The state training agency is re-equipping its welding schools and buys by tender. I want us to bid with our own six-axis arc welding robot arm, floor-mounted, about 300 a year. The tender asks for 12 kg at the tool flange, 1440 mm reach to the wrist centre, and a wire tip that repeats within 0.1 mm. Ranges from base to flange: ±170°, +155/-90°, +140/-85°, ±150°, +90/-135°, ±210°. Speeds in the same order: 260, 230, 260, 470, 470 and 700°/s.

It has to fit what the schools already own. Their pedestals have four M16 anchors on a 300 mm square, and their tools have eight M4 screws on a 56 mm circle, a recess for a 62 mm spigot and a hole for a 4 mm pin. The cabinets give 200 V three-phase and 1.5 kW on average. It carries its own feeder and a 15 kg reel (270 mm across, 100 wide, 52 bore), and welds with 1.2 mm wire at 350 A, 60 % duty. The forearm has to work inside frames, so no more than 220 mm wide, and nothing may hang off it that snags on a jig. The arm without welding gear should weigh 150 kg or less, because of the schools' hoists. Dust and splashes: IP54.

Students will drive it into its limits. On the three big joints, full motor torque against the end of travel must do no harm, and a harder crash may only cost a cheap part. It must hold its pose when the power fails. The schools' own technicians look after it, so changing the encoder battery mustn't lose the joint positions. The tender is scored on price: aim for €15,000 for the arm with its motors, without cabinet and welding gear.

**Design reasoning**

**What the tender asks of each joint**

1. *Static load.* The worst case is the arm stretched out level with 12 kg at the flange, torch and feeder aboard. I estimate 77 kg beyond the shoulder, centred 0.8 m out: 77 × 9.81 × 0.8 ≈ 600 N·m at J2. Beyond the elbow it is 57 kg at 0.4 m: about 225 N·m at J3. An emergency stop is taken as three times the payload, 360 N at the flange.

2. *Link lengths.* J2 stands 155 mm ahead of J1. The lower arm is 614, and the wrist lies 640 ahead of J3 and 200 above it. Stretched: 155 + 614 + √(640² + 200²) = 1440 mm. With no rise, the forearm's axis would run through the J3 drive. The 200 mm lifts it over the elbow barrel (radius 83), so a feeder on the elbow can look straight down the forearm.

**Keeping the torch cable off the jig**

3. *Cable through the forearm.* A cable slung outside must wrap through 300° of J4 and 420° of J6, in a loop that catches on frames. So J4 and J6 are hollow, 50 mm in bore, and the forearm ends in a fork with the 22 mm cable passing between its prongs. In J4 a guide tube of 32 mm bore separates it from the wrist motors' leads.

4. *Wrist motors inside the forearm.* A 105 mm motor on the J5 axis outside a fork with a 124 mm gap makes 229 mm, over the limit before any reducer is added. Shafts from motors at the elbow would fill the hollow J4. Instead two 150 W motors lie across the fork's root and drive belts inside the prongs. The forearm is 190 mm wide over its covers.

**Drives**

5. *J1 to J3: bought cycloidal reducers,* whose own bearings carry the links.
   - J1: 1 kW through 25:87 teeth and 32.54:1, 113:1 in all; 285 N·m rated, 855 peak. The motor stands 84 mm off the axis, because a coaxial one would block the harness. With the arm stretched out I estimate 90 kg·m²: 855 / 90 = 9.5 rad/s², or half a second to full speed.
   - J2: 1.8 kW, 129:1. 5.73 × 129 × 0.85 = 628 N·m rated, 1,884 peak. By my estimate that just holds the 600 N·m without a balancer, which would save its cost and room; weighing the arm will decide.
   - J3: 1 kW, 107.66:1; 245 N·m rated, 612 peak.

6. *J4 to J6.*
   - J4: 200 W, a 50:1 strain wave gearhead and 52:78 teeth; 24 N·m rated.
   - J5: a 20:30 belt and a 50:1 strain wave unit; 25 N·m. The payload's weight at the flange asks 12 × 9.81 × 0.1 = 12 N·m.
   - J6: a 20:80 belt, 16:24 bevels and 12:78 teeth, 39:1; 15 N·m. The bevels set its 30 N·m peak.
   - J4 and J5 run their motors fastest: 470 × 75 / 6 = 5,875 rpm, against 6,000 allowed.

7. *Play at the wire.* The tip can be √(491² + 107²) = 503 mm from the J4 axis, so tooth play is magnified 503 / 39 = 12.9 times. The pinions of J4 and J6 stand in eccentrics, turned at assembly until 0.004 mm is left: 0.05 mm at the tip. Fixed centres would have to be bored true to a few microns. J1's spur gears do stand on fixed centres, with 0.12 mm of play: 0.12 / (65.25 × 32.54) × 1,440 = 0.08 mm sideways at full reach.

**Surviving students**

8. *End stops.* J1 to J3 each have a 24 mm steel pin under a rubber buffer. J2 is worst, with the stretched arm's weight pushing the same way: (1,884 + 600) / 0.123 = 20.2 kN. Acting 16 mm above the socket, it gives 238 MPa in quenched and tempered steel. A blow at full speed should bend the pin, which is then changed. But when the pin yields, at about 750 MPa, the J2 socket sees 20,200 × 750 / 238 × (6 × 16 + 4 × 36) / (24 × 36²) = 491 MPa. A356 yields at about 200, so the casting gives first. The torch has a collision sensor.

9. *Power loss and batteries.* Every motor has a spring brake and an absolute encoder. The harness lies in a loop under the base's deck, which takes the twist of J1 and lets the connector plate be drawn out 150 mm with all leads on. The battery board has a second socket, so the new cell goes in before the old one comes out. Zero notches, and a pin at J5, recover the joint positions if they are lost.

**Structure at 300 a year and €15,000**

10. *Sand castings.* Milling links from solid wastes metal and hours; 300 a year does not repay die-casting tools. The patterns get 1 to 3° of draft and mostly 3 mm of stock on machined faces.
    - Turning head in ductile iron: cheap and stiff, but heavy.
   - Base in A356, as cast iron would make it 35 kg instead of 14. Its deck, which carries J1, is 18 mm thick. Taken as hinged at its rim, it sees 1,764,000 × 48 / (π × 150 × 102) = 1,762 N·mm on each millimetre from the 1,764 N·m of tilt that J1 allows, so 6 × 1,762 / 18² = 33 MPa; the 11 mm that would do in iron give 87. The J1 screws, at about 50 kN each, would press 470 MPa into the deck under bare heads; a steel ring sunk into its underside brings that to about 170. Peak torque on the J1 stop, 855 / 0.186 = 4.6 kN, gives 38 MPa in its socket. The M16 anchors get 30 mm washers and 120 N·m, which puts about 83 MPa on the foot.
    - Lower arm, elbow, forearm, belt covers and wrist in A356, because they swing.
    - The lower arm is carried on one side, which leaves the other free for the harness. Its waist has walls of about 9 mm; J2's peak gives roughly 1,884 N·m / 60 cm³ = 31 MPa.

11. *Other made pieces.*
    - Gears: 16MnCr5, hobbed and case-hardened. The ring gears and their pinions are also honed, which is bought out.
    - Shafts, housings and pins: turned; the flange housing is milled from plate.
    - Lids, plates and brackets: laser-cut sheet, bent where needed.
    - Guide tube: printed PA12. Buffers and bung: pressed rubber. Only the J4 motor cover has an injection mould.

12. *Bought.* Six servos, three cycloidal and two strain wave reducers, belts, pulleys, bevels, bearings, seals, connectors, torch and feeder.

**Leads and sealing**

13. Sixteen leads rise through a fixed 50 mm tube in J1, and a rubber bung with a hole for each closes it. Those bound for the arm loop at shoulder and elbow on its outer side. The 17 mm welding cable has its own clips. The reel sits in a drum on the turning head, and its wire reaches the feeder through a free arc of conduit about 1.8 m long. Lip seals close J1 to J6, and a sealed ball bearing the near side of J5; O-rings, gaskets or sealant close the fixed joints. Grease plugs are reached without opening a drive.

**Order of assembly**

1. Join J1 reducer and centre gear to the head; set them on the base and bolt from below, through the steel ring.
2. Add cable tube, bottom cover, bung, connector plate and J1 motor.
3. Fit the J2 reducer and motor, then the lower arm.
4. Build the wrist on the bench and set the J6 eccentric. Bolt guide tube, J4 shaft, J4 bearing and ring gear to the forearm. Put the wrist in the fork, fit its two input shafts with the bevels shimmed, then add motors, belts and covers.
5. Slide the forearm with its J4 bearing into the elbow; add the J4 drive and set its eccentric; add the J3 drive; bolt the elbow to the lower arm.
6. Fit plugs, clamps, harness, lids, feeder, torch and reel.

For service, each belt is reached under one cover, and slotted motor plates tension it.

**Check against the brief**

The model that follows still lacks two changes asked for here, to the end stops and to the J1 gears; they hold up the release.

- Reach 1440 mm: met to the nearest millimetre (1439.5).
- 12 kg: to be confirmed by weighing. J2 needs about 600 of its 628 N·m and J3 225 of 245, so both margins are thin. J4's 24 N·m, less about 2 for the wrist, let the payload's centre lie 22 / (12 × 9.81) - 0.1 = 0.087 m beyond the flange, no further.
- Ranges: met; the buffers of J1 to J3 touch 1 to 3° beyond them. J4 to J6 are limited by the controller alone. Cable life at the ends is to be tested.
- Speeds: met by gearing, all motors below 6,000 rpm.
- 0.1 mm at the tip: in doubt; J4's tooth play alone may use half, and with J1's it makes 0.05 + 0.08 = 0.13 mm. The J1 motor needs a seat that sets its mesh closer, as J4 has; then the tip is to be tested. The base's walls also flex half as much again in A356 as in iron.
- Forearm 220 mm: met, 190.
- Nothing to snag: met for the forearm, as no lead runs along its outside. The wire conduit's free arc behind the elbow needs clear room.
- 150 kg: not shown yet; the estimate is 145 kg. With an iron base of 35 kg it would be 166; in A356 the base weighs 5.1 × 2.7 = 14 kg, and 166 - 35 + 14 = 145. Only 5 kg are to spare, so the arm is to be weighed; and the base costs more.
- IP54: to be tested. The elbow's cable room stays open at the rear and holds no terminals; the J5 reducer is ordered with a lip seal, as dust would otherwise reach its bearing. The seal's friction takes a little of J5's torque.
- 200 V: met, as all six motors are 200 V types. 1.5 kW average: to be tested.
- Anchors, tool pattern and reel: met. The foot has four 18 mm holes on a 300 mm square; the flange has eight M4 threads on 56 mm, a 62 mm spigot and a 4 mm pin; the reel's hub is 50.3 mm across, in a drum 326 mm inside. The contact tip is made for 1.2 mm wire.
- 350 A at 60 %: the welding cable carries 403 A at that duty. The torch is rated 350 A, but its duty is to be confirmed, and heating inside the arm is to be tested.
- End stops: the pins hold peak torque, at 238 of 750 MPa, with 20,200 × 240 / (24 × 36²) = 156 of about 200 MPa in J2's socket, but a harder crash can cost a casting: missed. With the base in A356 too, all three joints need a softer pin in a wide steel bush, both sized so that the pin gives first, yet not at peak torque. The pressure in their aluminium sockets and the full-speed blow are to be tested.
- Power failure: brakes fitted; holding to be tested.
- Battery change: met, as long as the new cell is plugged in before the old one is pulled.
- €15,000: not costed; the parts must be priced before we bid. Sand castings, iron in the head, no balancer and a single injection mould serve it; the base in A356 does not.

One more limit: the J1 bearing allows 1,764 N·m of tilt in normal motion, below J2's peak, so the controller caps J2 there, and lower where the arm's pull on the shoulder adds to the tilt: stretched out, its weight alone adds 77 × 9.81 × 0.155 = 117 N·m.

design.py (build123d, millimetres) builds the pieces and their assembly, and ends with product, the parts list, where each made piece names the folder of its shop programs. Its other words: bodies: what moves as one, the first standing still; joins: how the copies of a body hold; joints: a tree, each at 0 in the pose drawn; couples: gears, screws, belts and cables; springs: their two ends; cables: drawn only; order: each copy with the way it comes from, and how far; show: about six seconds of the product at work; stands: false if it is held, hung or bolted down; mounted: what a wall, door or bench holds; yearly: how many are made in a year; spec: the ratings, loads, sizes and flows of such a product; drives: what moves each axis; tools: tool points with their payload; unit: two parts of one bought reducer or screw. Part 1 of 5:

FILE: design.py
"""Six-axis through-arm MIG welding robot: 1440 reach, 12 kg payload, with torch, wire feeder and spool drum.

The arm points to -x. The motors stand out on the near side (-y), the lower arm and the harness lie on the far side (+y).
"""

import functools
import math
from bisect import bisect
from itertools import accumulate
from typing import NamedTuple

from build123d import *


# ---------------------------------------------------------------- kinds of sizes

PITCH = {3: 0.5, 4: 0.7, 5: 0.8, 6: 1, 8: 1.25, 10: 1.5, 12: 1.75, 16: 2}  # ISO coarse threads
CLEAR = {3: 3.4, 4: 4.5, 5: 5.5, 6: 6.6, 8: 9, 10: 11}  # ISO 273 medium
HEAD_D = {3: 5.5, 4: 7, 5: 8.5, 6: 10, 8: 13, 10: 16}  # ISO 4762
KEY_AF = {3: 2.5, 4: 3, 5: 4, 6: 5, 8: 6, 10: 8}
BUTTON_HEAD = {4: (7.6, 2.2, 2.5), 5: (9.5, 2.75, 3), 8: (14, 4.4, 5)}  # ISO 7380: across, high, socket
LOCK_NUT, THIN_NUT = (18, 14.4), (18, 6)  # ISO 7040 and ISO 4035, M12: across flats, high
DOWEL, SMALL_DOWEL, LARGE_DOWEL = (4, 10), (6, 16), (8, 20)  # each stands half in either piece
DOWEL_SLOT = (0.04, 2)  # a slot for a dowel is so much wider and longer than the dowel's size
DRILL_POINT = 140
LEAD_IN = 0.5
EDGE_BREAK = 0.3  # on milled edges that a hand meets
FIT, MILLED_FIT = 0.04, 0.08  # taken off the diameter of a spigot that slides into a turned or ground seat, and into a milled one
STOCK = 3  # machining stock on castings
DRAFT, BLEND = 1.2, 4  # draft and inside radius of castings
SHEET_T, PLATE_T, HEAVY_T = 2, 4, 6
PRESS, BOND = 0.03, 0.03  # interference of a press fit; room for glue
CUP_PRESS = 0.1  # core plugs and sealing caps are sold about 0.25 over their bore, and give as they go in
GASKET_T, GASKET_GAP = 1, 0.8
MARK = (4, 2)  # zero notches: width, depth


class Holes(NamedTuple):
    """Like holes in one face; the plane's z points out of the metal."""
    face: Plane
    points: list
    d: float
    depth: float
    kind: str = "drill"  # drill, tap or ream
    sink: tuple = ()  # counterbore: diameter, depth
    fine: float = 0  # pitch of a fine thread
    drilled: float = 0  # depth of the drill before a tap or reamer, where it is not the usual one
    point: float = DRILL_POINT

    @property
    def pitch(self):
        return self.fine or PITCH[self.d]

    @property
    def pilot(self):
        """Diameter and depth of the drill."""
        if self.kind == "tap":
            return round(self.d - self.pitch + 0.01, 1), self.drilled or self.depth + 3 * self.pitch
        return (self.d - 0.2, self.drilled or self.depth + 1) if self.kind == "ream" else (self.d, self.depth)

    def places(self, lift=0):
        return [Location(self.face) * Pos(u, v, lift) for u, v in self.points]


class Seat(NamedTuple):
    """A stepped round seat: (diameter, depth under the face), widest first; stock is cleared above the face."""
    face: Plane
    steps: list
    stock: float = 6


class Mark(NamedTuple):
    """A zero notch along a radius of a face. A key slides into the two notches of a joint when its axis stands at zero."""
    face: Plane
    angle: float
    span: tuple


class Gear(NamedTuple):
    module: float
    teeth: int
    shift: float
    span: tuple  # the teeth run from z to z
    backlash: float = 0.06

    @property
    def pitch_d(self):
        return self.module * self.teeth

    @property
    def tip_d(self):
        return self.module * (self.teeth + 2 + 2 * self.shift)


class Servo(NamedTuple):
    """An AC servo with brake and absolute encoder."""
    frame: float
    pilot: tuple  # diameter, height
    pcd: float
    screw: int
    flange: float
    stator: float  # from the flange face
    brake: float
    cap: tuple  # diameter, length
    shaft: tuple  # diameter, length from the flange face
    key: tuple  # width, length
    end_tap: int
    plug: float
    watts: int
    torque: float
    grams: int


class Strip(NamedTuple):
    """Bent sheet, from the origin along +x: flats (length) and bends (angle, inside radius); a positive angle folds up."""
    t: float
    width: float
    moves: list
    holes: list = []  # which move, how far along it, y, diameter

    def planes(self):
        """The underside where each move starts, and where the last one ends."""
        out = [Location()]
        for move in self.moves:
            if isinstance(move, tuple):
                centre = move[1] + self.t if move[0] > 0 else -move[1]
                out.append(out[-1] * Pos(0, 0, centre) * Rot(0, -move[0], 0) * Pos(0, 0, -centre))
            else:
                out.append(out[-1] * Pos(move, 0, 0))
        return out


class Cycloid(NamedTuple):
    """A cycloidal reducer; z = 0 is the output face, the motor is toward +z."""
    output_d: float
    body_d: float
    flange_d: float
    flange: tuple  # from z to z
    height: float
    bore: float
    case_bolts: tuple  # count, circle, thread
    output_bolts: tuple
    ratio: float
    rated: int
    peak: int
    grams: tuple  # output, case, input
    dowel: tuple
    dowel_side: int  # it stands on the output's bolt circle, toward +x or -x

    def dowel_hole(self, face):
        return Holes(face, [(self.dowel_side * self.output_bolts[1] / 2, 0)], self.dowel[0], self.dowel[1] / 2 + 1, "ream")


def up(z, x=0, y=0):
    return Plane((x, y, z), x_dir=(1, 0, 0), z_dir=(0, 0, 1))


def down(z, x=0, y=0):
    return Plane((x, y, z), x_dir=(1, 0, 0), z_dir=(0, 0, -1))


def near(y, x=0, z=0):
    return Plane((x, y, z), x_dir=(1, 0, 0), z_dir=(0, -1, 0))


def far(y, x=0, z=0):
    return Plane((x, y, z), x_dir=(1, 0, 0), z_dir=(0, 1, 0))


def rear(x, y=0, z=0):
    return Plane((x, y, z), x_dir=(0, 1, 0), z_dir=(1, 0, 0))


def front(x, y=0, z=0):
    return Plane((x, y, z), x_dir=(0, 1, 0), z_dir=(-1, 0, 0))


def polar(r, degrees):
    return r * math.cos(math.radians(degrees)), r * math.sin(math.radians(degrees))


def circle(count, pcd, start=None):
    """A bolt circle; without a start angle the holes straddle the x axis."""
    return [polar(pcd / 2, (180 / count if start is None else start) + 360 * k / count) for k in range(count)]


def grid(us, vs):
    return [(u, v) for u in us for v in vs]


def flipped(points):
    """The same points, seen from the other side of the wall."""
    return [(u, -v) for u, v in points]


def belt_span(teeth, small, large):
    """Distance between the axes of two pulleys under an endless belt."""
    r1, r2, c = small * BELT_PITCH / math.tau, large * BELT_PITCH / math.tau, teeth * BELT_PITCH / 2
    for _ in range(8):
        a = math.asin((r2 - r1) / c)
        c = (teeth * BELT_PITCH - r1 * (math.pi - 2 * a) - r2 * (math.pi + 2 * a)) / (2 * math.cos(a))
    return c


# ---------------------------------------------------------------- skeleton

SHOULDER_X, SHOULDER_Z = -155, 450
LOWER_ARM = 614
ELBOW_RISE = 200
FOREARM = 640
FLANGE_DROP = 100
LEAN = 3

# ---------------------------------------------------------------- bought drives

J1_SERVO = Servo(110, (95, 5), 130, 8, 12, 96, 38, (76, 28), (19, 35), (6, 22), 6, 20, 1000, 3.18, 5200)
J2_SERVO = Servo(130, (110, 5), 145, 8, 12, 124, 46, (84, 28), (22, 55), (6, 36), 6, 20, 1800, 5.73, 8600)
J3_SERVO = Servo(120, (100, 5), 135, 8, 12, 126, 42, (80, 30), (19, 55), (6, 36), 6, 20, 1000, 3.18, 6400)
J4_SERVO = Servo(60, (50, 3), 70, 5, 7, 68, 34, (54, 24), (14, 30), (5, 16), 5, 10, 200, 0.64, 1500)
WRIST_SERVO = Servo(40, (30, 2.5), 46, 4, 5, 60, 27, (36, 18), (8, 25), (3, 14), 3, 6.5, 150, 0.477, 750)
J1_REDUCER = Cycloid(176, 190, 222, (20, 44), 68, 69, (12, 208, 8), (12, 140, 10), 32.54, 490, 1225, (10300, 3150, 1150), LARGE_DOWEL, 1)
J2_REDUCER = Cycloid(134, 156, 189, (24, 44), 68, 38, (16, 174, 8), (12, 102, 10), 129, 784, 1960, (6000, 2850, 450), LARGE_DOWEL, 1)
J3_REDUCER = Cycloid(94, 113, 133, (22, 40), 62, 34, (16, 123, 5), (9, 68, 8), 107.66, 245, 612, (2400, 1350, 480), SMALL_DOWEL, -1)
WAVE_RATIO = 50  # the strain wave gearing of J4 and J5
CORD, GROOVE = 2, (2.7, 1.55)  # O-rings: cord; width and depth of their grooves
SHOULDER_L = 6  # the collar on each motor's shaft
KEY, J6_KEY = (3, 8, 1.8, 1.4), (3, 10, 1.8, 1.4)  # DIN 6885: width, length, depth in the shaft and in the hub
PLUG_D, PLUG_PITCH, PLUG_L = 10, 1, 8  # DIN 906 grease plugs

# The stops of J1 to J3: a steel pin deep in a reamed socket, under a buffer. It holds the drive's peak torque; it yields at about 64 kN, but its aluminium socket gives before that.
STOP_D, STOP_SUNK, STOP_H = 24, 36, 26
PAD, STOP_SLEEVE_D = (44, 30), 38  # the buffer of J2, and those of J1 and J3
STOP_PIN = [(0, -STOP_SUNK), (STOP_D + PRESS, -STOP_SUNK, 1), (STOP_D + PRESS, STOP_H, 1), (0, STOP_H)]

# ---------------------------------------------------------------- the harness

J2_POWER_D, POWER_D, SMALL_POWER_D, SIGNAL_D, EARTH_D, WELD_D, GAS_D, CONDUIT_D, TORCH_D, WIRE_D = 13, 11, 6, 5, 3.5, 17, 6, 8, 22, 1.2
CLAMP_WALL, CLAMP_W, CLAMP_TAIL = 3, 15, 2.2  # rubber-lined clamps to DIN 3016
BASE_HARNESS_D, HARNESS_D, CLIP_D = 38, 25, 17  # they hold all leads but the welding cable; the arm's bundle; the welding cable, or the six leads of J4 to J6


class Lead(NamedTuple):
    """A cable and its places across the harness, as seen down the J1 tube."""
    d: float
    tube: tuple
    clamp: tuple = ()  # in the base's clamp
    arm: tuple = ()  # in the arm's bundle


def clamp_reach(d):
    """From a clamp's axis to its screw."""
    return d / 2 + CLAMP_WALL + 5.5


BUNDLE_ANGLE, LANE_R, BUNG_SPREAD = 95, 9.4, 1.22
BUNDLE_AT = polar(9.5, BUNDLE_ANGLE)


def arm_lead(d, angle, r=LANE_R):
    arm = Vector(polar(r, angle))
    return Lead(d, *[tuple(at)[:2] for at in (Vector(BUNDLE_AT) + arm * BUNG_SPREAD, Vector(polar((BASE_HARNESS_D - HARNESS_D) / 2, BUNDLE_ANGLE)) + arm, arm)])


LEADS = {
    "J1 power": Lead(POWER_D, polar(18.5, 240), polar(13.4, 330)), "J1 encoder": Lead(SIGNAL_D, polar(21, 272), polar(16.4, 3)),
    "J2 power": Lead(J2_POWER_D, polar(17.5, 197), polar(12.4, 275)), "J2 encoder": Lead(SIGNAL_D, polar(21.5, 162), polar(16.4, 235)),
    "J3 power": arm_lead(POWER_D, 0, 0), "J3 encoder": arm_lead(SIGNAL_D, 343),
    "J4 power": arm_lead(SMALL_POWER_D, 20), "J4 encoder": arm_lead(SIGNAL_D, 57), "J5 power": arm_lead(SMALL_POWER_D, 94), "J5 encoder": arm_lead(SIGNAL_D, 131),
    "J6 power": arm_lead(SMALL_POWER_D, 168), "J6 encoder": arm_lead(SIGNAL_D, 205),
    "earth": arm_lead(EARTH_D, 234), "gas": arm_lead(GAS_D, 266), "control": arm_lead(SMALL_POWER_D, 306), "current": Lead(WELD_D, polar(15.5, 312))}
INLET_HOLES = {"J6 power": (-9.75, -3), "J6 encoder": (-3.25, -3), "J5 power": (3.25, -3), "J5 encoder": (9.75, -3), "J4 power": (4, 5), "J4 encoder": (-4, 5)}  # in the elbow's grommet
GUIDE_LANE_R, GUIDE_LANES = 21.5, {"J6 power": -105, "J6 encoder": -125, "J5 power": -145, "J5 encoder": -165}  # outside the guide tube of J4

# ---------------------------------------------------------------- base

FOOT, FOOT_T = 340, 22
ANCHOR_PITCH = 300  # four M16 anchors
BASE_D, BASE_H = 324, 149
BOX_X, BOX_W = 314, 248  # the connector box behind the drum
BASE_WALL = 8
FOOT_OUTLINE = [(-FOOT / 2, -FOOT / 2, 14), (FOOT / 2, -FOOT / 2, 20), (262, -118), (262, 118), (FOOT / 2, FOOT / 2, 20), (-FOOT / 2, FOOT / 2, 14)]
WELL_D, DECK = 300, (62, 80)  # the reducer stands on a deck in a well
J1_Z = 78  # the reducer's output face
DECK_UNDER = 58
FLOOR_T, FLOOR_HOLE = 12, 250
WINDOW = (200, 88, 78)  # behind the connector plate: width, height, middle
TUBE_D, TUBE_BORE, TUBE_TOP = 55, 50, 187
J1_STOP_X, J1_STOP_Z = 186, 147
PLATE = (238, 128)  # connector plate
PLATE_POINTS = grid((-109, 0, 109), (-54, 54)) + grid((-109, 109), (0,))
BOTTOM_COVER_D, BOTTOM_RECESS = 282, 5

BASE_TOP_SEAT = Seat(up(J1_Z + 4), [(204, 0), (J1_REDUCER.output_d, 4), (TUBE_D, J1_Z + 5 - DECK_UNDER)], 4)
BASE_UNDER_SEAT = Seat(down(DECK_UNDER), [(174, 0)], 4)
BASE_COVER_SEAT = Seat(down(0), [(BOTTOM_COVER_D + 2, BOTTOM_RECESS)], 1)
J1_OUTPUT_HOLES = Holes(down(DECK_UNDER), circle(*J1_REDUCER.output_bolts[:2]), CLEAR[10], J1_Z - DECK_UNDER + 1)
J1_CLAMP_RING = (122, 158)  # a steel ring under the heads of these screws, sunk flush into the deck: inside, outside
TUBE_TAPS = Holes(down(DECK_UNDER), circle(4, 70), 5, 10, "tap")
J1_DOWEL = J1_REDUCER.dowel_hole(up(J1_Z))  # the spigot centres each reducer; its dowel stands in a radial slot, and only clocks it
DRAIN_R, DRAIN_Z, DRAIN_RIB_D = 50, 69, 20  # old grease leaves J1 downward, and through a rib of the deck to the far wall
J1_DROP = Holes(up(J1_Z), [(0, DRAIN_R)], 8, J1_Z - DRAIN_Z + 1)
J1_DRAIN = Holes(far(BASE_D / 2 - 1, z=DRAIN_Z), [(0, 0)], PLUG_D, 10, "tap", fine=PLUG_PITCH, drilled=BASE_D / 2 - 1 - DRAIN_R)
BOTTOM_TAPS = Holes(down(BOTTOM_RECESS), circle(6, 268), 4, 9, "tap")
ANCHOR_HOLES = Holes(up(FOOT_T), grid((-ANCHOR_PITCH / 2, ANCHOR_PITCH / 2), (-ANCHOR_PITCH / 2, ANCHOR_PITCH / 2)), 18, FOOT_T + 1, sink=(32, 2))
FOOT_DOWELS = Holes(down(0), grid((-ANCHOR_PITCH / 2,), (-110, 110)) + grid((190,), (-140, 140)), 8, FOOT_T + 1, "ream")
J1_STOP_SEAT = Seat(up(J1_STOP_Z, J1_STOP_X), [(56, 0)], 3)
J1_SOCKET = Holes(J1_STOP_SEAT.face, [(0, 0)], STOP_D, STOP_SUNK, "ream")
BASE_MARK = Mark(up(BASE_H), 90, (146, 164))
PLATE_TAPS = Holes(rear(BOX_X, z=WINDOW[2]), PLATE_POINTS, 5, 9, "tap")

# The connector plate, seen from outside, and what it carries
MAIN_AT, MAIN_FLANGE, MAIN_CUTOUT, MAIN_POINTS = (-30, 20), (140, 43), (108, 35), grid((-65, 65), (-16, 16))  # heavy connector, size 24 B
BOARD_AT, BOARD, BOARD_T, BOARD_POINTS, STANDOFF_L = (-65, -23), (64, 34), 1.6, grid((-28, 28), (-13, 13)), 10
SOCKET_PITCH = 18  # the board's three sockets
BATTERY_AT, BATTERY = (33, -27), (26, 50)
# The harness is clamped to a bracket on the plate and lies in a loop under the deck, so that plate and battery can be drawn out with all leads on.
STRAIN_AT, STRAIN_FOOT, STRAIN_LEG, STRAIN_POINTS = (-13, -4), 28, 100, grid((-8, 8), (-7,))
STRAIN_BRACKET = Strip(PLATE_T, 30, [STRAIN_FOOT, (90, PLATE_T), STRAIN_LEG], [(0, -v, u, CLEAR[5]) for u, v in STRAIN_POINTS])
STRAIN_TAP = Holes(Plane(STRAIN_BRACKET.planes()[2]).offset(PLATE_T), [(STRAIN_LEG - 9, 0)], 6, PLATE_T + 2, "tap")

MAIN_TAPS = Holes(up(HEAVY_T, *MAIN_AT), MAIN_POINTS, 4, HEAVY_T + 1.5, "tap")
BOARD_TAPS = Holes(up(HEAVY_T, *BOARD_AT), BOARD_POINTS, 3, HEAVY_T + 1.5, "tap")
BATTERY_TAP = Holes(up(HEAVY_T, *BATTERY_AT), [(0, clamp_reach(BATTERY[0]))], 6, HEAVY_T + 2, "tap")
WELD_PORT = Holes(up(HEAVY_T), [(76, 20)], 24, HEAVY_T + 3, "tap", fine=1.5)
FEEDER_PORT = Holes(up(HEAVY_T), [(82, -24)], 20, HEAVY_T + 3, "tap", fine=1.5)
GAS_PORT = Holes(up(HEAVY_T), [(53, -7)], 14, HEAVY_T + 2, "tap", fine=1)
PLATE_EARTH = Holes(up(HEAVY_T), [(47, 8)], 5, HEAVY_T + 2, "tap")
STRAIN_TAPS = Holes(up(HEAVY_T, *STRAIN_AT), STRAIN_POINTS, 5, HEAVY_T + 2, "tap")
BASE_EARTH = Holes(down(DECK_UNDER), [(20, 49)], 5, 9, "tap")

# Turned profiles are corners (diameter, z) or (diameter, z, chamfer).
TUBE_FLANGE_T, TUBE_GROOVE_Z = 5, 8
CABLE_TUBE = [(TUBE_BORE, -TUBE_FLANGE_T, 3), (81, -TUBE_FLANGE_T, LEAD_IN), (81, 0, LEAD_IN), (TUBE_D - MILLED_FIT, 0), (TUBE_D - MILLED_FIT, TUBE_TOP - DECK_UNDER, 1), (TUBE_BORE, TUBE_TOP - DECK_UNDER, 1)]
TUBE_HOLES = Holes(down(-TUBE_FLANGE_T), TUBE_TAPS.points, CLEAR[5], TUBE_FLANGE_T + 1)

# ---------------------------------------------------------------- turning head, in the base's frame

HEAD_D_OUT, HEAD_WALL = 320, 8
SKIRT_Z, HEAD_FLOOR, RIM_Z = 154, (182, 191), 272
TAIL_X, TAIL_W = 215, 280  # the cable box behind the drum
HORN = [(196, 0, 152), (400, -80, 158)]  # the flared front wall: z, x of its centre, radius
HORN_WALL, HORN_Y = 10, 46
HORN_EDGE = [(-12, 392), (-162, 264)]  # its slanting top edge on the near side: y, z
RIM_DIP = [(52, RIM_Z + 8), (62, 250, 10), (102, 250, 16), (132, RIM_Z + 8)]  # the far rim dips under the lower arm, so that only the forward stop meets it: y, z
# The web carries the J2 barrel; its rear edge runs into barrel and floor on large radii
WEB = [(-235, 390), (-84, 390), (-102, 360, 40), (-50, HEAD_FLOOR[1], 30), (-20, HEAD_FLOOR[1]), (-20, HEAD_FLOOR[0] + 2), (-235, HEAD_FLOOR[0] + 2)]
WEB_T = 26
BARREL_R, BARREL_Y = 101, (-12, 76)
MARK_BLOCK = (-166, -122, 588, -8, 44)  # on top of the barrel: x, x, z, y, y
EAR, EAR_R, EAR_Z = (-133, 138), 25, (222, 236)  # lifting ears
DOG = (-203, 158, 238, 11)  # J1 stop dog: x, z, z, half width
J2_LUGS = [(258.5, 276, 134), (-30, -13.5, 134)]  # J2 stop lugs: from and to degrees, radius
J1_SEAT_Z = J1_Z + J1_REDUCER.flange[1]
GEAR_ROOF = 175
J1_GEAR_Z = 159
CENTRE_GEAR = Gear(1.5, 87, 0, (0, 12))
J1_PINION = Gear(1.5, 25, 0, (0, 14))
J1_MOTOR_ANGLE, J1_MOTOR_Z, J1_PINION_CORE = 260, 198, 40
J1_MOTOR_AT = polar((CENTRE_GEAR.pitch_d + J1_PINION.pitch_d) / 2, J1_MOTOR_ANGLE)
J1_MOTOR_FACE = Plane((*J1_MOTOR_AT, J1_MOTOR_Z), x_dir=(*polar(-1, J1_MOTOR_ANGLE), 0), z_dir=(0, 0, 1))
J2_Y, J2_MOTOR_Y = 90, 4  # the reducer's output face, the motor's flange
LID_X = 62
LID_POINTS = grid((76, 192), (-130, 130)) + grid((205,), (0,))
SPOOL_AT, SPOOL_Y, SPACER_L = (232, 354), -142, 48  # the drum stands off so far that the J3 motor swings past it
SPOOL_POINTS = [(150, 254), (188, 254), (188, 216)]
HEAD_CLAMP = Location((-33, 144, RIM_Z), (0, 0, 30))  # where the harness leaves the tub
J2_CORE = [(0, -20), (172, -20), (172, J2_MOTOR_Y - STOCK), (104, J2_MOTOR_Y - STOCK), (104, 23), (150, 23), (150, J2_Y - J2_REDUCER.flange[1] + STOCK), (185, J2_Y - J2_REDUCER.flange[1] + STOCK), (185, 90), (0, 90)]

J1_CASE_SEAT = Seat(down(J1_SEAT_Z), [(236, 0), (J1_REDUCER.body_d, 25)], 4)
BUNG_D, BUNG_T, BUNG_COLLAR_D, BUNG_SQUEEZE = TUBE_D + 2, 10, 78, 0.6  # a rubber bung with a hole for each lead shuts the tube, in a collar above the tub's floor
BUNG_LIP = (68, 2.5, 27)  # diameter, thickness, and its flat toward the J1 motor
J1_SEAL_SEAT = Seat(down(GEAR_ROOF), [(72, 8.3), (BUNG_D, 28)], 2)
J1_CASE_TAPS = Holes(down(J1_SEAT_Z), circle(*J1_REDUCER.case_bolts[:2]), 8, 16, "tap")
J1_MOTOR_SEAT = Seat(J1_MOTOR_FACE, [(124, 0), (J1_SERVO.pilot[0], 5.5), (46, 50)], 4)
J1_MOTOR_TAPS = Holes(J1_MOTOR_FACE, circle(4, J1_SERVO.pcd), 8, 13, "tap", sink=(24, 0))
J1_FILL = Holes(up(HEAD_FLOOR[1]), [(62, 0)], PLUG_D, 10, "tap", fine=PLUG_PITCH, drilled=18)
TUB_DRAIN = Holes(up(HEAD_FLOOR[1]), [(185, 60)], 8, 14)
LID_TAPS = Holes(up(RIM_Z), LID_POINTS, 5, 10, "tap")
EAR_HOLES = Holes(up(EAR_Z[1]), [EAR, (EAR[0], -EAR[1])], 16, 18, sink=(16, 0))
J2_CASE_Y = J2_Y - J2_REDUCER.flange[1]
J2_CASE_SEAT = Seat(far(BARREL_Y[1], SHOULDER_X, SHOULDER_Z), [(J2_REDUCER.flange_d + 2, BARREL_Y[1] - J2_CASE_Y), (J2_REDUCER.body_d, 56)], 1)
J2_CASE_TAPS = Holes(far(J2_CASE_Y, SHOULDER_X, SHOULDER_Z), circle(*J2_REDUCER.case_bolts[:2]), 8, 17, "tap")
J2_MOTOR_SEAT = Seat(near(BARREL_Y[0], SHOULDER_X, SHOULDER_Z), [(178, J2_MOTOR_Y - BARREL_Y[0]), (J2_SERVO.pilot[0], 33)], 1)
J2_MOTOR_TAPS = Holes(near(J2_MOTOR_Y, SHOULDER_X, SHOULDER_Z), circle(4, J2_SERVO.pcd), 8, 10, "tap", drilled=12)
J2_DRAIN_ANGLE, J2_DRAIN_R = 222, 116
J2_DRAIN = Holes(Plane((SHOULDER_X + polar(J2_DRAIN_R, J2_DRAIN_ANGLE)[0], 25, SHOULDER_Z + polar(J2_DRAIN_R, J2_DRAIN_ANGLE)[1]), x_dir=(0, 1, 0),
                       z_dir=(polar(1, J2_DRAIN_ANGLE)[0], 0, polar(1, J2_DRAIN_ANGLE)[1])), [(0, 0)], PLUG_D, 10, "tap", fine=PLUG_PITCH, drilled=41)
J2_FILL = Holes(up(MARK_BLOCK[2], SHOULDER_X + 4, 21), [(0, 0)], PLUG_D, 10, "tap", fine=PLUG_PITCH, drilled=63)
SPOOL_SEAT = Seat(near(SPOOL_Y, 168, 234), [(110, 0)], 4)
SPOOL_TAPS = Holes(near(SPOOL_Y), SPOOL_POINTS, 8, 14, "tap")
HEAD_CLAMP_SEAT = Seat(Plane(HEAD_CLAMP * Pos(18, 0)), [(78, 0)], 4)
HEAD_CLAMP_TAP = Holes(Plane(HEAD_CLAMP), [(clamp_reach(HARNESS_D), 0)], 6, 14, "tap")
HEAD_MARKS = Mark(down(SKIRT_Z), -90, (148, 164)), Mark(J2_CASE_SEAT.face, -60, (92, 103))

CENTRE_BORE, J1_PINION_L = 66, 34
CENTRE_GEAR_BLANK = [(CENTRE_BORE, 0, LEAD_IN), (CENTRE_GEAR.tip_d, 0, LEAD_IN), (CENTRE_GEAR.tip_d, CENTRE_GEAR.span[1], LEAD_IN), (CENTRE_BORE, CENTRE_GEAR.span[1], LEAD_IN)]
CENTRE_GEAR_HOLES = Holes(up(CENTRE_GEAR.span[1]), circle(6, 82), CLEAR[5], CENTRE_GEAR.span[1] + 1, sink=(10, 5.5))
J1_PINION_BLANK = [(J1_SERVO.shaft[0], 0, LEAD_IN), (J1_PINION.tip_d, 0, LEAD_IN), (J1_PINION.tip_d, J1_PINION.span[1], LEAD_IN), (30, J1_PINION.span[1]), (30, J1_PINION_L, LEAD_IN), (J1_SERVO.shaft[0], J1_PINION_L, LEAD_IN)]
J1_KEYWAY = J1_SERVO.shaft[0] / 2 + 2.8
END_WASHER_D = 28

# ---------------------------------------------------------------- lower arm, about J2

ARM_ROWS = [  # z, near y, far y, half width, fullness
    (-94, 77, 126, 94, 7), (22, 77, 126, 93, 7), (80, 77, 127, 83, 6), (140, 76, 128, 67, 4.5), (200, 62, 128, 56, 3.2), (260, 52, 128, 51, 2.8),
    (330, 52, 129, 50, 2.8), (420, 68, 139, 51, 2.8), (490, 92, 153, 57, 3.2), (550, 105, 163, 69, 4.5), (608, 105, 165, 80, 7), (LOWER_ARM + 80, 105, 165, 80, 7)]
ARM_HUB_R = (94, 80)
ARM_ROOM = [(152, 86, 119, 55, 3.5), (210, 78, 119, 46, 3), (270, 70, 119, 42, 2.8), (330, 70, 120, 41, 2.8), (420, 85, 130, 42, 2.8), (496, 108, 145, 48, 3)]
ARM_FLUTE = [(140, 60, 14), (200, 53, 17), (260, 44, 17), (330, 44, 17), (420, 59, 17), (490, 81, 17), (545, 89, 14)]  # z, y of its centre, radius
ARM_WINDOWS, CORE_PLUG = ((190, 126), (450, 138)), (45, 11, 1.5)  # core holes on the far side: z, y; their plugs: diameter, height, wall
J3_Y, J3_MOTOR_Y = 118, 8
ARM_FACE_Y = (80, 108)  # machined faces of the two hubs
HUB_WEB = 16
J2_PAD_R = 123
J3_EAR = (138, -21, 110, 146)  # the J3 stop meets it at the rear, and the flank of the arm in front: x and z from J3, y, y
COVER_PAD = (46, 280, 376, 132)  # under the harness cover: half width, z, z, y
CLAMP_PADS = [(38, 108, 132, 132), (38, 508, 532, 165)]  # under the harness clamps

ARM_J2_SEAT = Seat(near(ARM_FACE_Y[0]), [(286, 0), (J2_REDUCER.output_d, J2_Y - ARM_FACE_Y[0])], 8)
ARM_J3_SEAT = Seat(near(ARM_FACE_Y[1], z=LOWER_ARM), [(172, 0), (J3_REDUCER.output_d, J3_Y - ARM_FACE_Y[1])], 8)
ARM_J2_POCKET = Seat(far(J2_Y + HUB_WEB), [(122, 0)], 22)
ARM_J3_POCKET = Seat(far(J3_Y + HUB_WEB, z=LOWER_ARM), [(90, 0)], 33)
J2_OUTPUT_HOLES = Holes(ARM_J2_POCKET.face, circle(*J2_REDUCER.output_bolts[:2]), CLEAR[10], HUB_WEB + 1)
J3_OUTPUT_HOLES = Holes(ARM_J3_POCKET.face, circle(*J3_REDUCER.output_bolts[:2], 0), CLEAR[8], HUB_WEB + 1)
ARM_VENTS = [Holes(pocket.face, [(0, 0)], PLUG_D, 12, "tap", fine=PLUG_PITCH, drilled=HUB_WEB) for pocket in (ARM_J2_POCKET, ARM_J3_POCKET)]
ARM_RECESSES = [Holes(face, [(0, 0)], 17, 5, point=118) for face in (near(J2_Y), near(J3_Y, z=LOWER_ARM))]  # gather the grease at the vents
ARM_DOWELS = J2_REDUCER.dowel_hole(near(J2_Y)), J3_REDUCER.dowel_hole(near(J3_Y, z=LOWER_ARM))
CLAMP_RINGS = (84, 120), (50, 88)  # steel rings under the heads of these screws: inside, outside
CORE_PLUG_SEATS = [Seat(far(y, z=z), [CORE_PLUG[:2]], 14) for z, y in ARM_WINDOWS]
J2_SOCKET = J1_SOCKET._replace(face=near(ARM_FACE_Y[0], z=J2_PAD_R), drilled=STOP_SUNK, point=118)
ARM_MARKS = Mark(ARM_J2_SEAT.face, 60, (90, 104)), Mark(ARM_J3_SEAT.face, 90, (66, 84))
HARNESS_COVER_POINTS = grid((-38, 38), (-34, 34))
HARNESS_COVER_TAPS = Holes(far(COVER_PAD[3], z=(COVER_PAD[1] + COVER_PAD[2]) / 2), HARNESS_COVER_POINTS, 5, 10, "tap")
ARM_CLAMP_TAPS = [HEAD_CLAMP_TAP._replace(face=far(y, z=(z0 + z1) / 2)) for _, z0, z1, y in CLAMP_PADS]
ARM_EARTH = Holes(ARM_CLAMP_TAPS[0].face, [(-31, 0)], 5, 9, "tap")
COVER_FOOT, COVER_RISE, COVER_TOP = 20, 38, 40  # the flats of the harness cover
HARNESS_COVER = Strip(SHEET_T, COVER_PAD[2] - COVER_PAD[1], [COVER_FOOT, (90, SHEET_T), COVER_RISE, (-90, SHEET_T), COVER_TOP, (-90, SHEET_T), COVER_RISE, (90, SHEET_T), COVER_FOOT],
                      [(0, COVER_PAD[0] + u, v, CLEAR[5]) if u < 0 else (8, COVER_FOOT - COVER_PAD[0] + u, v, CLEAR[5]) for u, v in HARNESS_COVER_POINTS])

# ---------------------------------------------------------------- elbow housing, about J3

ELBOW_PARTING = 14
ELBOW_R, ELBOW_Y = 83, (J3_MOTOR_Y - STOCK, 104)
ELBOW_TOP = 104  # the feeder's seat
ELBOW_WEB = [polar(ELBOW_R - 2, 224), (-252, 146, 8), (-252, 200), (-165, 200), (-150, 128, 20), (-105, 122, 40), (-62, ELBOW_TOP + STOCK), (22, ELBOW_TOP + STOCK, 8), polar(ELBOW_R - 2, 30)]
ELBOW_WEB_Y = (9, 86)
J3_STOP_AT, J3_BOSS_D = polar(125, 141), 54
ELBOW_POCKETS = [(-84, -14, 6), (-200, 107, 8), (-135, 103, 12), J3_STOP_AT, (-80, 30, 40)], [(-66, 98, 6), (-24, 97, 4), (-66, 54, 4)]  # lighten the web from the far side
DRUM_ROWS = [  # x, near y, far y, under and over the J4 axis, fullness
    (-280, -82, 92, 80, 90, 2.4), (-262, -92, 98, 82, 103, 2.7), (-240, -104, 100, 82, 106, 3), (-212, -106, 100, 82, 102, 3), (-188, -104, 96, 81, 90, 2.8), (-152, -98, 90, 80, 84, 2.6)]
ROOT_X = -281  # the forearm's root face
J4_WALL = (-238, -212)  # between the bearing and the gearhead
DRUM_CUT_Y = -28  # behind that wall the drum is open on the near side
CABLE_ROOM_D, CABLE_INLET = 140, (-184, 40)

# The pinions of J4 and J6 stand in eccentrics, which are turned at assembly until the mesh has only MESH_PLAY left: 0.05 at the wire's tip
# Their flanks and the ring gears' are honed after hardening, which none of the shop's machines does
TOOTH_THINNING, MESH_PLAY, ECCENTRIC = 0.03, 0.004, 0.4
SET_IN = (2 * TOOTH_THINNING - MESH_PLAY) / (2 * math.tan(math.radians(20)))
RING_GEAR = Gear(1, 78, -0.4, (3, 13), TOOTH_THINNING)
J4_PINION = Gear(1, 52, 0.4, (0, 12), TOOTH_THINNING)
J4_OFFSET = (RING_GEAR.pitch_d + J4_PINION.pitch_d) / 2 - SET_IN
J4_HOUSING_D, J4_HOUSING_L, J4_PCD = 132, 25, 116
J4_POINTS = [polar(J4_PCD / 2, a) for a in range(-135, 136, 45)]
GEARHEAD = (62, 48, 52, 6)  # square, length, pilot diameter, pilot length
BUSH_D, BUSH_L, BUSH_FLANGE, BUSH_LEVER, BUSH_GROOVE_Z = 60, 9, (64, 3), (41, 12), -6  # the eccentric of J4, which the gearhead's screws clamp; its lever: reach, width

J3_CASE_Y = J3_Y - J3_REDUCER.flange[1]
J3_CORE = [(0, -5), (94, -5), (94, 58), (107, 58), (107, J3_CASE_Y + STOCK), (132, J3_CASE_Y + STOCK), (132, 115), (0, 115)]
J3_CASE_SEAT = Seat(far(ELBOW_Y[1]), [(138, ELBOW_Y[1] - J3_CASE_Y), (J3_REDUCER.body_d, 50)], 1)
J3_CASE_TAPS = Holes(far(J3_CASE_Y), circle(*J3_REDUCER.case_bolts[:2]), 5, 14, "tap")
J3_MOTOR_SEAT = Seat(near(J3_MOTOR_Y), [(170, 0), (J3_SERVO.pilot[0], 47)], 4)
J3_MOTOR_TAPS = Holes(near(J3_MOTOR_Y), circle(4, J3_SERVO.pcd), 8, 16, "tap")
J4_FRONT_SEAT = Seat(front(ROOT_X + 3, z=ELBOW_RISE), [(236, 0), (138, 15), (J4_HOUSING_D, J4_WALL[0] - ROOT_X - 3), (86, 56), (63, 61), (56, 67)], 4)
J4_REAR_SEAT = Seat(rear(J4_WALL[1], z=ELBOW_RISE), [(128, 0)], 4)
J4_GEARHEAD_FACE = rear(J4_WALL[1], -J4_OFFSET, ELBOW_RISE)
J4_GEARHEAD_SEAT = Seat(rear(J4_WALL[1], -J4_OFFSET, ELBOW_RISE + ECCENTRIC), [(136, 0), (86, BUSH_FLANGE[1]), (BUSH_D, BUSH_L + 0.5), (57, 27)], 4)
J4_HOUSING_HOLES = Holes(J4_REAR_SEAT.face, J4_POINTS, CLEAR[5], J4_WALL[1] - J4_WALL[0] + 1)
J4_MOTOR_TAPS = Holes(J4_GEARHEAD_FACE.offset(-BUSH_FLANGE[1]), circle(4, J4_SERVO.pcd), 5, 13.5, "tap")
MOTOR_COVER, MOTOR_COVER_DROP, MOTOR_COVER_L, MOTOR_COVER_WALL, MOTOR_COVER_DRAFT = (80, 98, 20), 4, 180, 3, 0.6  # width, height, corner
MOTOR_COVER_TAB = 5
MOTOR_COVER_CAP, MOTOR_COVER_RIB = (146, 1.5), (14, 128, 2)  # the step to its end cap: where, how deep; the rib on its near side: width, length, height
MOTOR_COVER_NOTCH = (14, 50, 5)  # open toward the cable room: from x, length, and the lean of its edges in degrees
MOTOR_COVER_TAPS = Holes(J4_GEARHEAD_FACE, [(-6, 51), (-6, -59)], 4, 9, "tap")
FEEDER_SEAT = (-44, 34)  # milled from x to x
FEEDER_TAPS = Holes(up(ELBOW_TOP), grid((-4,), (26, 70)), 6, 14, "tap")
J3_FILL = Holes(up(ELBOW_TOP), [(-4, 48)], PLUG_D, 10, "tap", fine=PLUG_PITCH, drilled=58)
J4_PORTS = Holes(far(97, -230, ELBOW_RISE), [(0, -22), (0, 22)], PLUG_D, 10, "tap", (16, 0), PLUG_PITCH, 65)  # grease inlet and vent
INLET_SEAT, INLET_PLATE_D = Seat(far(88, CABLE_INLET[0], ELBOW_RISE), [(66, 0)], 13), 64
INLET_GROMMET = (30, 37, 2.2)  # hole, lips' diameter and thickness
INLET_TAPS = Holes(INLET_SEAT.face, [(0, -26), (0, 26)], 4, 9, "tap")
ELBOW_CLAMP = Location(far(ELBOW_WEB_Y[1], -152, 142)) * Rot(0, 0, 150)
ELBOW_CLAMP_TAP = Holes(Plane(ELBOW_CLAMP), [(clamp_reach(CLIP_D), 0)], 6, 12, "tap")
J3_STOP_SEAT = Seat(far(ELBOW_Y[1], *J3_STOP_AT), [(J3_BOSS_D + 2, 0)], 4)
J3_SOCKET = J1_SOCKET._replace(face=J3_STOP_SEAT.face)
ELBOW_MARKS = Mark(J3_CASE_SEAT.face, -90, (66, 85)), Mark(J4_FRONT_SEAT.face, -90, (66, 96))
J4_BUSH = [(GEARHEAD[2], -BUSH_L), (BUSH_D - MILLED_FIT, -BUSH_L, LEAD_IN), (BUSH_D - MILLED_FIT, -BUSH_FLANGE[1]), (2 * BUSH_LEVER[0] + 2, -BUSH_FLANGE[1]), (2 * BUSH_LEVER[0] + 2, 0), (GEARHEAD[2], 0, LEAD_IN)]
BUSH_HOLE = Holes(up(0, y=ECCENTRIC), [(0, BUSH_LEVER[0] - 5)], 4, BUSH_FLANGE[1] + 1)

# The hollow bearing of J4 and J6: z = 0 is the bearing's face toward the ring gear, the output lies toward -z
BORE = 50  # through J4 and J6; in J4 the guide tube leaves 32 to the torch cable
ROLLER, NIP = (70, 100, 13), 0.2  # both rings stand this proud of their seats, so that the screws clamp even a ring that is 0.1 under size
LIP_SEAL, COLLAR_SEAL, TUBE_SEAL = (80, 95, 8), (55, 63, 5), (TUBE_D, 72, 8)
LIP_T, LIP_D, GEAR_PILOT = 4, 92, (56, 3)
ROOT_PILOT, ROOT_FLANGE = (76, 4), (130, 10)
ROOT_Z = ROOT_X - J4_WALL[0]
BEARING_SEAT = [(LIP_SEAL[0], -ROLLER[2], LEAD_IN), (ROLLER[0], -ROLLER[2]), (ROLLER[0], -NIP, LEAD_IN), (GEAR_PILOT[0] - FIT, -NIP), (GEAR_PILOT[0] - FIT, GEAR_PILOT[1], LEAD_IN), (BORE, GEAR_PILOT[1], LEAD_IN)]
J4_SHAFT = [(BORE, ROOT_Z - ROOT_PILOT[1], 2), (ROOT_PILOT[0] - MILLED_FIT, ROOT_Z - ROOT_PILOT[1], LEAD_IN), (ROOT_PILOT[0] - MILLED_FIT, ROOT_Z), (ROOT_FLANGE[0], ROOT_Z, 1), (ROOT_FLANGE[0], ROOT_Z + ROOT_FLANGE[1], 1), (LIP_SEAL[0], ROOT_Z + ROOT_FLANGE[1]), *BEARING_SEAT]
J4_SHAFT_HOLES = Holes(up(ROOT_Z + ROOT_FLANGE[1]), circle(8, 114), CLEAR[6], ROOT_FLANGE[1] + 1)
J4_SHAFT_DOWEL = J4_SHAFT_HOLES._replace(points=[(57, 0)], d=SMALL_DOWEL[0], kind="ream")
RING_GEAR_TAPS = Holes(up(-NIP), circle(8, 63), 3, 8, "tap")
J4_HOUSING = [(LIP_SEAL[1], -J4_HOUSING_L, LEAD_IN), (J4_HOUSING_D - MILLED_FIT, -J4_HOUSING_L, 1), (J4_HOUSING_D - MILLED_FIT, -NIP, 1), (ROLLER[1], -NIP, LEAD_IN), (ROLLER[1], -ROLLER[2]), (LIP_D, -ROLLER[2]), (LIP_D, -ROLLER[2] - LIP_T), (LIP_SEAL[1], -ROLLER[2] - LIP_T)]
J4_HOUSING_TAPS, J4_GROOVE_Z = Holes(up(-NIP), J4_POINTS, 5, 16, "tap"), -8
COLLAR_L = 23
RING_GEAR_BLANK = [(GEAR_PILOT[0], 0, LEAD_IN), (74, 0), (74, RING_GEAR.span[0]), (RING_GEAR.tip_d, RING_GEAR.span[0]), (RING_GEAR.tip_d, RING_GEAR.span[1], LEAD_IN), (COLLAR_SEAL[0], RING_GEAR.span[1]), (COLLAR_SEAL[0], COLLAR_L, 1),
                   (BORE, COLLAR_L, 1), (BORE, GEAR_PILOT[1] + 0.5), (GEAR_PILOT[0], GEAR_PILOT[1] + 0.5)]
RING_GEAR_HOLES = Holes(up(RING_GEAR.span[1]), RING_GEAR_TAPS.points, CLEAR[3], RING_GEAR.span[1] + 1, sink=(6, 3.5))
GEARHEAD_NOSE, J4_PINION_BORE = 12, 16
J4_PINION_BLANK = [(J4_PINION_BORE, 0, LEAD_IN), (J4_PINION.tip_d, 0, LEAD_IN), (J4_PINION.tip_d, J4_PINION.span[1], LEAD_IN), (J4_PINION_BORE, J4_PINION.span[1], LEAD_IN)]
J4_PINION_HOLES = Holes(up(J4_PINION.span[1]), circle(6, 28), CLEAR[4], J4_PINION.span[1] + 1, sink=(8, 4.5))

# ---------------------------------------------------------------- forearm, about the wrist centre

ROOT = FOREARM + ROOT_X
NOSE_R, FORE_TOP, FORE_UNDER = 54, 86, -21
FORE_BENDS = ((195, 300), (130, 200))  # where the top and the underside turn level: x, radius
FORE_Y, FORK_Y, PRONG_Y = 80, 62, 69  # the rim, the gap between the prongs, the floor of the belt channels
FORK_X, FORK_R = 205, 50
RIM_W = 12
ROOT_R, ROOT_T, BELLY = 78, 19, (240, 24)
MOTOR_ROOM = (212, 340, 29, 78, 50)  # x, x, z, z, half width
MOTOR_SEAT_Y, MOTOR_PLATE, MOTOR_SLIDE, MOTOR_Z = 58, (84, 44), 3, 52
MOTOR_WINDOW = (WRIST_SERVO.frame + 16, WRIST_SERVO.frame + 1, 5.5)  # the motor's plate laps it all round and shuts the belt's room
MOTOR_PLATE_POINTS = grid((-34, 34), (-13, 13))
COVER_Y, COVER_SLOPE, COVER_WALL = 95, 7, 3.5
COVER_POINTS = [polar(NOSE_R - RIM_W / 2, 180), polar(NOSE_R - RIM_W / 2, 99), (100, 64.6), (190, 77), (270, 80), (347, 75), (347, -10), (270, -15), (160, -15), (62, -32.4), polar(NOSE_R - RIM_W / 2, 255)]
BELT_PITCH, BELT_W, BELT_Y = 3, 9, 82  # HTD 3M
BELT_BACK, BELT_LAND, BELT_TOOTH = 0.8, 0.38, [(0.5, 1.1), (1, 0)]  # outside and inside the pitch line; half a tooth
PULLEY_FACE, PULLEY_FLANGE, PULLEY_HUB, PULLEY_WEB = 10.3, 1.2, (12.5, 9), (1, 3)
MOTOR_TEETH, J5_TEETH, J6_TEETH = 20, 30, 80
J5_BELT, J6_BELT = 225, 221
J5_SPAN, J6_SPAN = belt_span(J5_BELT, MOTOR_TEETH, J5_TEETH), belt_span(J6_BELT, MOTOR_TEETH, J6_TEETH)
J5_MOTOR_X, J6_MOTOR_X = math.sqrt(J5_SPAN**2 - MOTOR_Z**2), math.sqrt(J6_SPAN**2 - MOTOR_Z**2)
J5_HOUSING_D, J5_FLANGE_D = 62, 80
SUPPORT, SUPPORT_PRESS = (60, 78, 10), 0.01  # bearing 61812 C3 in the near prong, and the light press of its thin inner ring

# The guide tube turns with the forearm. The torch cable runs inside it, and the leads of J5 and J6 in channels outside it
GUIDE_D, GUIDE_BORE, GUIDE_SUNK, GUIDE_FLANGE_T, GUIDE_COLLAR, GUIDE_END = 36, 32, 10.5, 3, (14, 24), 70
GUIDE_Z = ROOT_Z - GUIDE_SUNK
GUIDE_TUBE = [(GUIDE_BORE, ROOT_Z - ROOT_T, 1), (GUIDE_D, ROOT_Z - ROOT_T), (GUIDE_D, GUIDE_Z), (ROOT_PILOT[0] - 0.6, GUIDE_Z, LEAD_IN), (ROOT_PILOT[0] - 0.6, GUIDE_Z + GUIDE_FLANGE_T), (GUIDE_D, GUIDE_Z + GUIDE_FLANGE_T),
              (GUIDE_D, GUIDE_COLLAR[0]), (BORE - 0.6, GUIDE_COLLAR[0], 1), (BORE - 0.6, GUIDE_COLLAR[1], 1), (GUIDE_D, GUIDE_COLLAR[1]), (GUIDE_D, GUIDE_END), (GUIDE_BORE, GUIDE_END, 1)]
GUIDE_TAPS = Holes(rear(ROOT - GUIDE_SUNK), circle(2, 64, 135), 4, ROOT_T - GUIDE_SUNK + 1.5, "tap")

# A flush hatch over the plugs of the wrist motors
HATCH, HATCH_X, HATCH_Z = (132, 120, 8), 275, 84.5
HATCH_WINDOWS = [(24, 88, 8, u) for u in (-50, 50)]
HATCH_TAPS = Holes(up(HATCH_Z, HATCH_X), grid((-50, 50), (-54, 54)), 4, 7, "tap")

ROOT_SEAT = Seat(rear(ROOT), [(224, 0), (ROOT_PILOT[0], GUIDE_SUNK), (BORE, ROOT_T + 3)], 5)
ROOT_DOWEL = Holes(rear(ROOT), J4_SHAFT_DOWEL.points, SMALL_DOWEL[0], SMALL_DOWEL[1] / 2 + 1, "ream")
ROOT_MARK = Mark(rear(ROOT), 90, (68, 84))
J5_ZERO = Holes(near(-FORE_Y), [(17, -45)], 4, FORE_Y - FORK_Y + 1, "ream")  # a pin through it finds the wrist's hole when the flange looks straight down
ROOT_TAPS = Holes(rear(ROOT), J4_SHAFT_HOLES.points, 6, 12, "tap")
J5_SEAT = Seat(far(PRONG_Y), [(83, 0), (J5_HOUSING_D, PRONG_Y - FORK_Y + 1)], 12)
J5_TAPS = Holes(far(PRONG_Y), circle(8, 72), 3, PRONG_Y - FORK_Y + 1.5, "tap")
SUPPORT_SEAT = Seat(near(-FORK_Y - SUPPORT[2] - 1), [(84, 0), (SUPPORT[1] - PRESS, SUPPORT[2] + 2)], 8)
COVER_TAPS = Holes(near(-FORE_Y), COVER_POINTS, 4, 11, "tap"), Holes(far(FORE_Y), flipped(COVER_POINTS), 4, 11, "tap")
MOTOR_PLATE_TAPS = Holes(near(-MOTOR_SEAT_Y, J6_MOTOR_X, MOTOR_Z), MOTOR_PLATE_POINTS, 4, 9.5, "tap"), Holes(far(MOTOR_SEAT_Y, J5_MOTOR_X, MOTOR_Z), MOTOR_PLATE_POINTS, 4, 9.5, "tap")
WRIST_MOTOR_TAPS = Holes(up(PLATE_T), circle(4, WRIST_SERVO.pcd), 4, PLATE_T + 1.5, "tap")
COVER_FACE = FORE_Y + GASKET_GAP
COVER_PARTING = COVER_FACE - 2
COVER_HOLES = [Holes(side(way * COVER_Y), points, CLEAR[4], COVER_Y - COVER_FACE + 1, sink=(9, 8)) for side, way, points in ((near, -1, COVER_POINTS), (far, 1, flipped(COVER_POINTS)))]

# ---------------------------------------------------------------- wrist, about the wrist centre, the tool toward -z

WRIST, WRIST_CORNER = (128, 116), 34
WRIST_Z = (-68, -44)  # its gear case
CHEEK_R, CHEEK_GAP, CHEEK_Y = 46, 50, 44
ROLLER_Z = -70
J6_PINION = Gear(1, 12, 0.4, (-67.5, -55.5), TOOTH_THINNING)
J6_OFFSET = (RING_GEAR.pitch_d + J6_PINION.pitch_d) / 2 - SET_IN
BEVEL_MODULE, BEVEL_TEETH, BEVEL_FACE, BEVEL_SHIFT = 1.25, (16, 24), 6, 0.2  # 1,000 MPa on the flanks at J6's peak

BEVEL_PLAY, SHIM = 0.02, (10.1, 13, 0.5)  # a shim behind each bevel gear is chosen to leave this play
SLEEVE_D, SLEEVE_Z, SLEEVE_FLAT = 22, (-54, -20.5), (8.5, -35, 6)  # the eccentric of J6; two screws rock it by its flat and lock it: from its axis, z, height
WAVE_UNIT = (100, 10, 66, 10, 70, 15)  # J5 reducer: flange diameter and thickness, spigot diameter and length, fixed ring's diameter and height
WAVE_LUGS = (14, 56, (180, 270))  # on its red flange: width, reach, angles
CHEEK_CAP = (55, 6)  # the round cap inside the far cheek
FLANGE_HOUSING_L = 27
FLANGE_POINTS = grid((-53, 53), (-27, 27)) + grid((-34, 34), (-47, 47))
FLANGE_RIM = (2.5, 4)  # round the housing's lower edge: how far it stands out, height
GUARD = (42, 21, 2)  # red bumper pads

WRIST_UNDER_SEAT = Seat(down(ROLLER_Z), [(88, 16), (COLLAR_SEAL[1], 21), (56, 30)], 1)
SLEEVE_SEAT = Seat(down(WRIST_Z[0], -ECCENTRIC, -J6_OFFSET), [(SLEEVE_D, SLEEVE_Z[1] - WRIST_Z[0])], 3)
SLEEVE_BORE = Holes(SLEEVE_SEAT.face.offset(WRIST_Z[0] - SLEEVE_Z[1]), [(0, 0)], 19, 4)
ROCKER_L, ROCKER_X = 40, -ECCENTRIC - SLEEVE_FLAT[0]
ROCKER_HOLES = Holes(front(-CHEEK_R - 2, -J6_OFFSET, SLEEVE_FLAT[1]), grid((-4.5, 4.5), (0,)), CLEAR[4], 24)
ROCKER_TAPS = ROCKER_HOLES._replace(d=4, depth=ROCKER_L + 1, kind="tap", drilled=ROCKER_L + 3)
FLANGE_TAPS = Holes(down(WRIST_Z[0]), FLANGE_POINTS, 4, 9, "tap")
WAVE_SEAT = Seat(far(CHEEK_Y), [(WAVE_UNIT[0] + 3, 0), (WAVE_UNIT[2], WAVE_UNIT[3] + 1), (CHEEK_CAP[0], CHEEK_Y - CHEEK_GAP / 2)], 15)
WAVE_TAPS = Holes(far(CHEEK_Y), circle(8, 81), 3, 8, "tap")
BEVEL_SEAT = Seat(near(-WRIST[1] / 2), [(40, 29.2)], 1)
J6_PORTS = [Holes(side(way * (WRIST[0] / 2 + 0.2), z=-59), [(0, 0)], PLUG_D, 10, "tap", fine=PLUG_PITCH, drilled=22) for side, way in ((front, -1), (rear, 1))]  # grease inlet and vent
CHEEK_PORTS = [Holes(face, [(0, 0)], PLUG_D, 10, "tap", fine=PLUG_PITCH, drilled=depth) for y, depth in ((-41, 28), (35.5, 15))  # inlet and vent of the bevel gears, and of the J5 reducer
               for face in (up(CHEEK_R + 0.2, y=y), front(-CHEEK_R - 0.4, y))]
TRUNNION_PCD = 49
TRUNNION_TAPS = Holes(BEVEL_SEAT.face, [polar(TRUNNION_PCD / 2, a) for a in (0, 60, 120, 180, 235, 305)], 3, 8, "tap")
WRIST_ZERO = J5_ZERO._replace(face=BEVEL_SEAT.face, depth=5)

# The input shafts of J5 and J6 lie on the J5 axis; their z is the distance from the wrist's middle plane
INPUT_BEARING, TRUNNION_BEARING = (10, 19, 5, 12.9), (10, 22, 6, 13.8)  # 6800 and 6900: bore, outside, width, inner ring
NEEDLE_BEARING_BORE = 10  # shaft diameter, inside the needles
NEEDLE_BEARING_OD = 14  # outside diameter, once pressed in
NEEDLE_BEARING_L = 10  # width
NEEDLE_BEARING_NEEDLE = 1.5  # needle diameter
NEEDLE_BEARING_N = 18  # needles
NEEDLE_BEARING_WALL = 0.5  # cup wall
NEEDLE = (NEEDLE_BEARING_BORE, NEEDLE_BEARING_OD, NEEDLE_BEARING_L)  # HK1010
PULLEY_SEAT, SHAFT_END, SHAFT_COLLAR = BELT_Y - PULLEY_HUB[1], BELT_Y + 0.5, 12.5
J6_PULLEY_SEAT, J6_PULLEY_WEB = 76.5, (4, 5.5)
J6_SHAFT_END = BELT_Y + J6_PULLEY_WEB[0] - 0.5
J5_RING_Y, J5_PILOT = CHEEK_Y + WAVE_UNIT[5], (44, 4)
J5_INNER, TRUNNION_INNER, TRUNNION_END = J5_RING_Y - J5_PILOT[1], 61.5, 75
WAVE_BORE, WAVE_END, WAVE_HUB = 10, 40, (14, 35)  # the generator's tapped hub takes the long screw that clamps it, the bearings and the pulley to the hollow shaft
DRAW_BORE = 4.3
KEY_Z, J6_INPUT_KEY_Z = (46, PULLEY_SEAT + 4.7), J6_PULLEY_SEAT + 4.2
SPACER_PLAY = 0.05  # the spacer between the inner rings is so much longer than the shoulder between the outer ones: no screw pulls through the balls


def bearing_bores(size, start, end):
    """Two seats back to back round a shoulder, from the outer end inward."""
    d, shoulder, outer, inner = size[1] - PRESS / 2, size[1] - 2, end - size[2] - SPACER_PLAY, start + size[2]
    return [(d, end, LEAD_IN), (d, outer), (shoulder, outer), (shoulder, inner), (d, inner), (d, start, LEAD_IN)]


def spacer(size, start, end):
    length = end - start - 2 * size[2]
    return [(SHIM[0], 0), (SHAFT_COLLAR, 0), (SHAFT_COLLAR, length), (SHIM[0], length)]


J5_SPACER, J6_SPACER = spacer(INPUT_BEARING, J5_INNER, PULLEY_SEAT), spacer(TRUNNION_BEARING, TRUNNION_INNER, J6_PULLEY_SEAT)
J5_HOUSING = [(J5_PILOT[0] - FIT, J5_INNER, LEAD_IN), (J5_PILOT[0] - FIT, J5_RING_Y), (J5_HOUSING_D - MILLED_FIT, J5_RING_Y, LEAD_IN), (J5_HOUSING_D - MILLED_FIT, PRONG_Y), (J5_FLANGE_D, PRONG_Y, LEAD_IN), (J5_FLANGE_D, PULLEY_SEAT, LEAD_IN),
              *bearing_bores(INPUT_BEARING, J5_INNER, PULLEY_SEAT)]
J5_RING_HOLES = Holes(up(PULLEY_SEAT), circle(8, 53, 0), CLEAR[3], PULLEY_SEAT - J5_RING_Y + 1, sink=(6, 3.5))
J5_FLANGE_HOLES = Holes(up(PULLEY_SEAT), J5_TAPS.points, CLEAR[3], PULLEY_SEAT - PRONG_Y + 1)
J5_SHAFT = [(DRAW_BORE, WAVE_END), (WAVE_BORE - FIT / 2, WAVE_END, LEAD_IN), (WAVE_BORE - FIT / 2, J5_INNER - 2), (SHAFT_COLLAR, J5_INNER - 2), (SHAFT_COLLAR, J5_INNER), (INPUT_BEARING[0], J5_INNER), (INPUT_BEARING[0], SHAFT_END, LEAD_IN), (DRAW_BORE, SHAFT_END)]
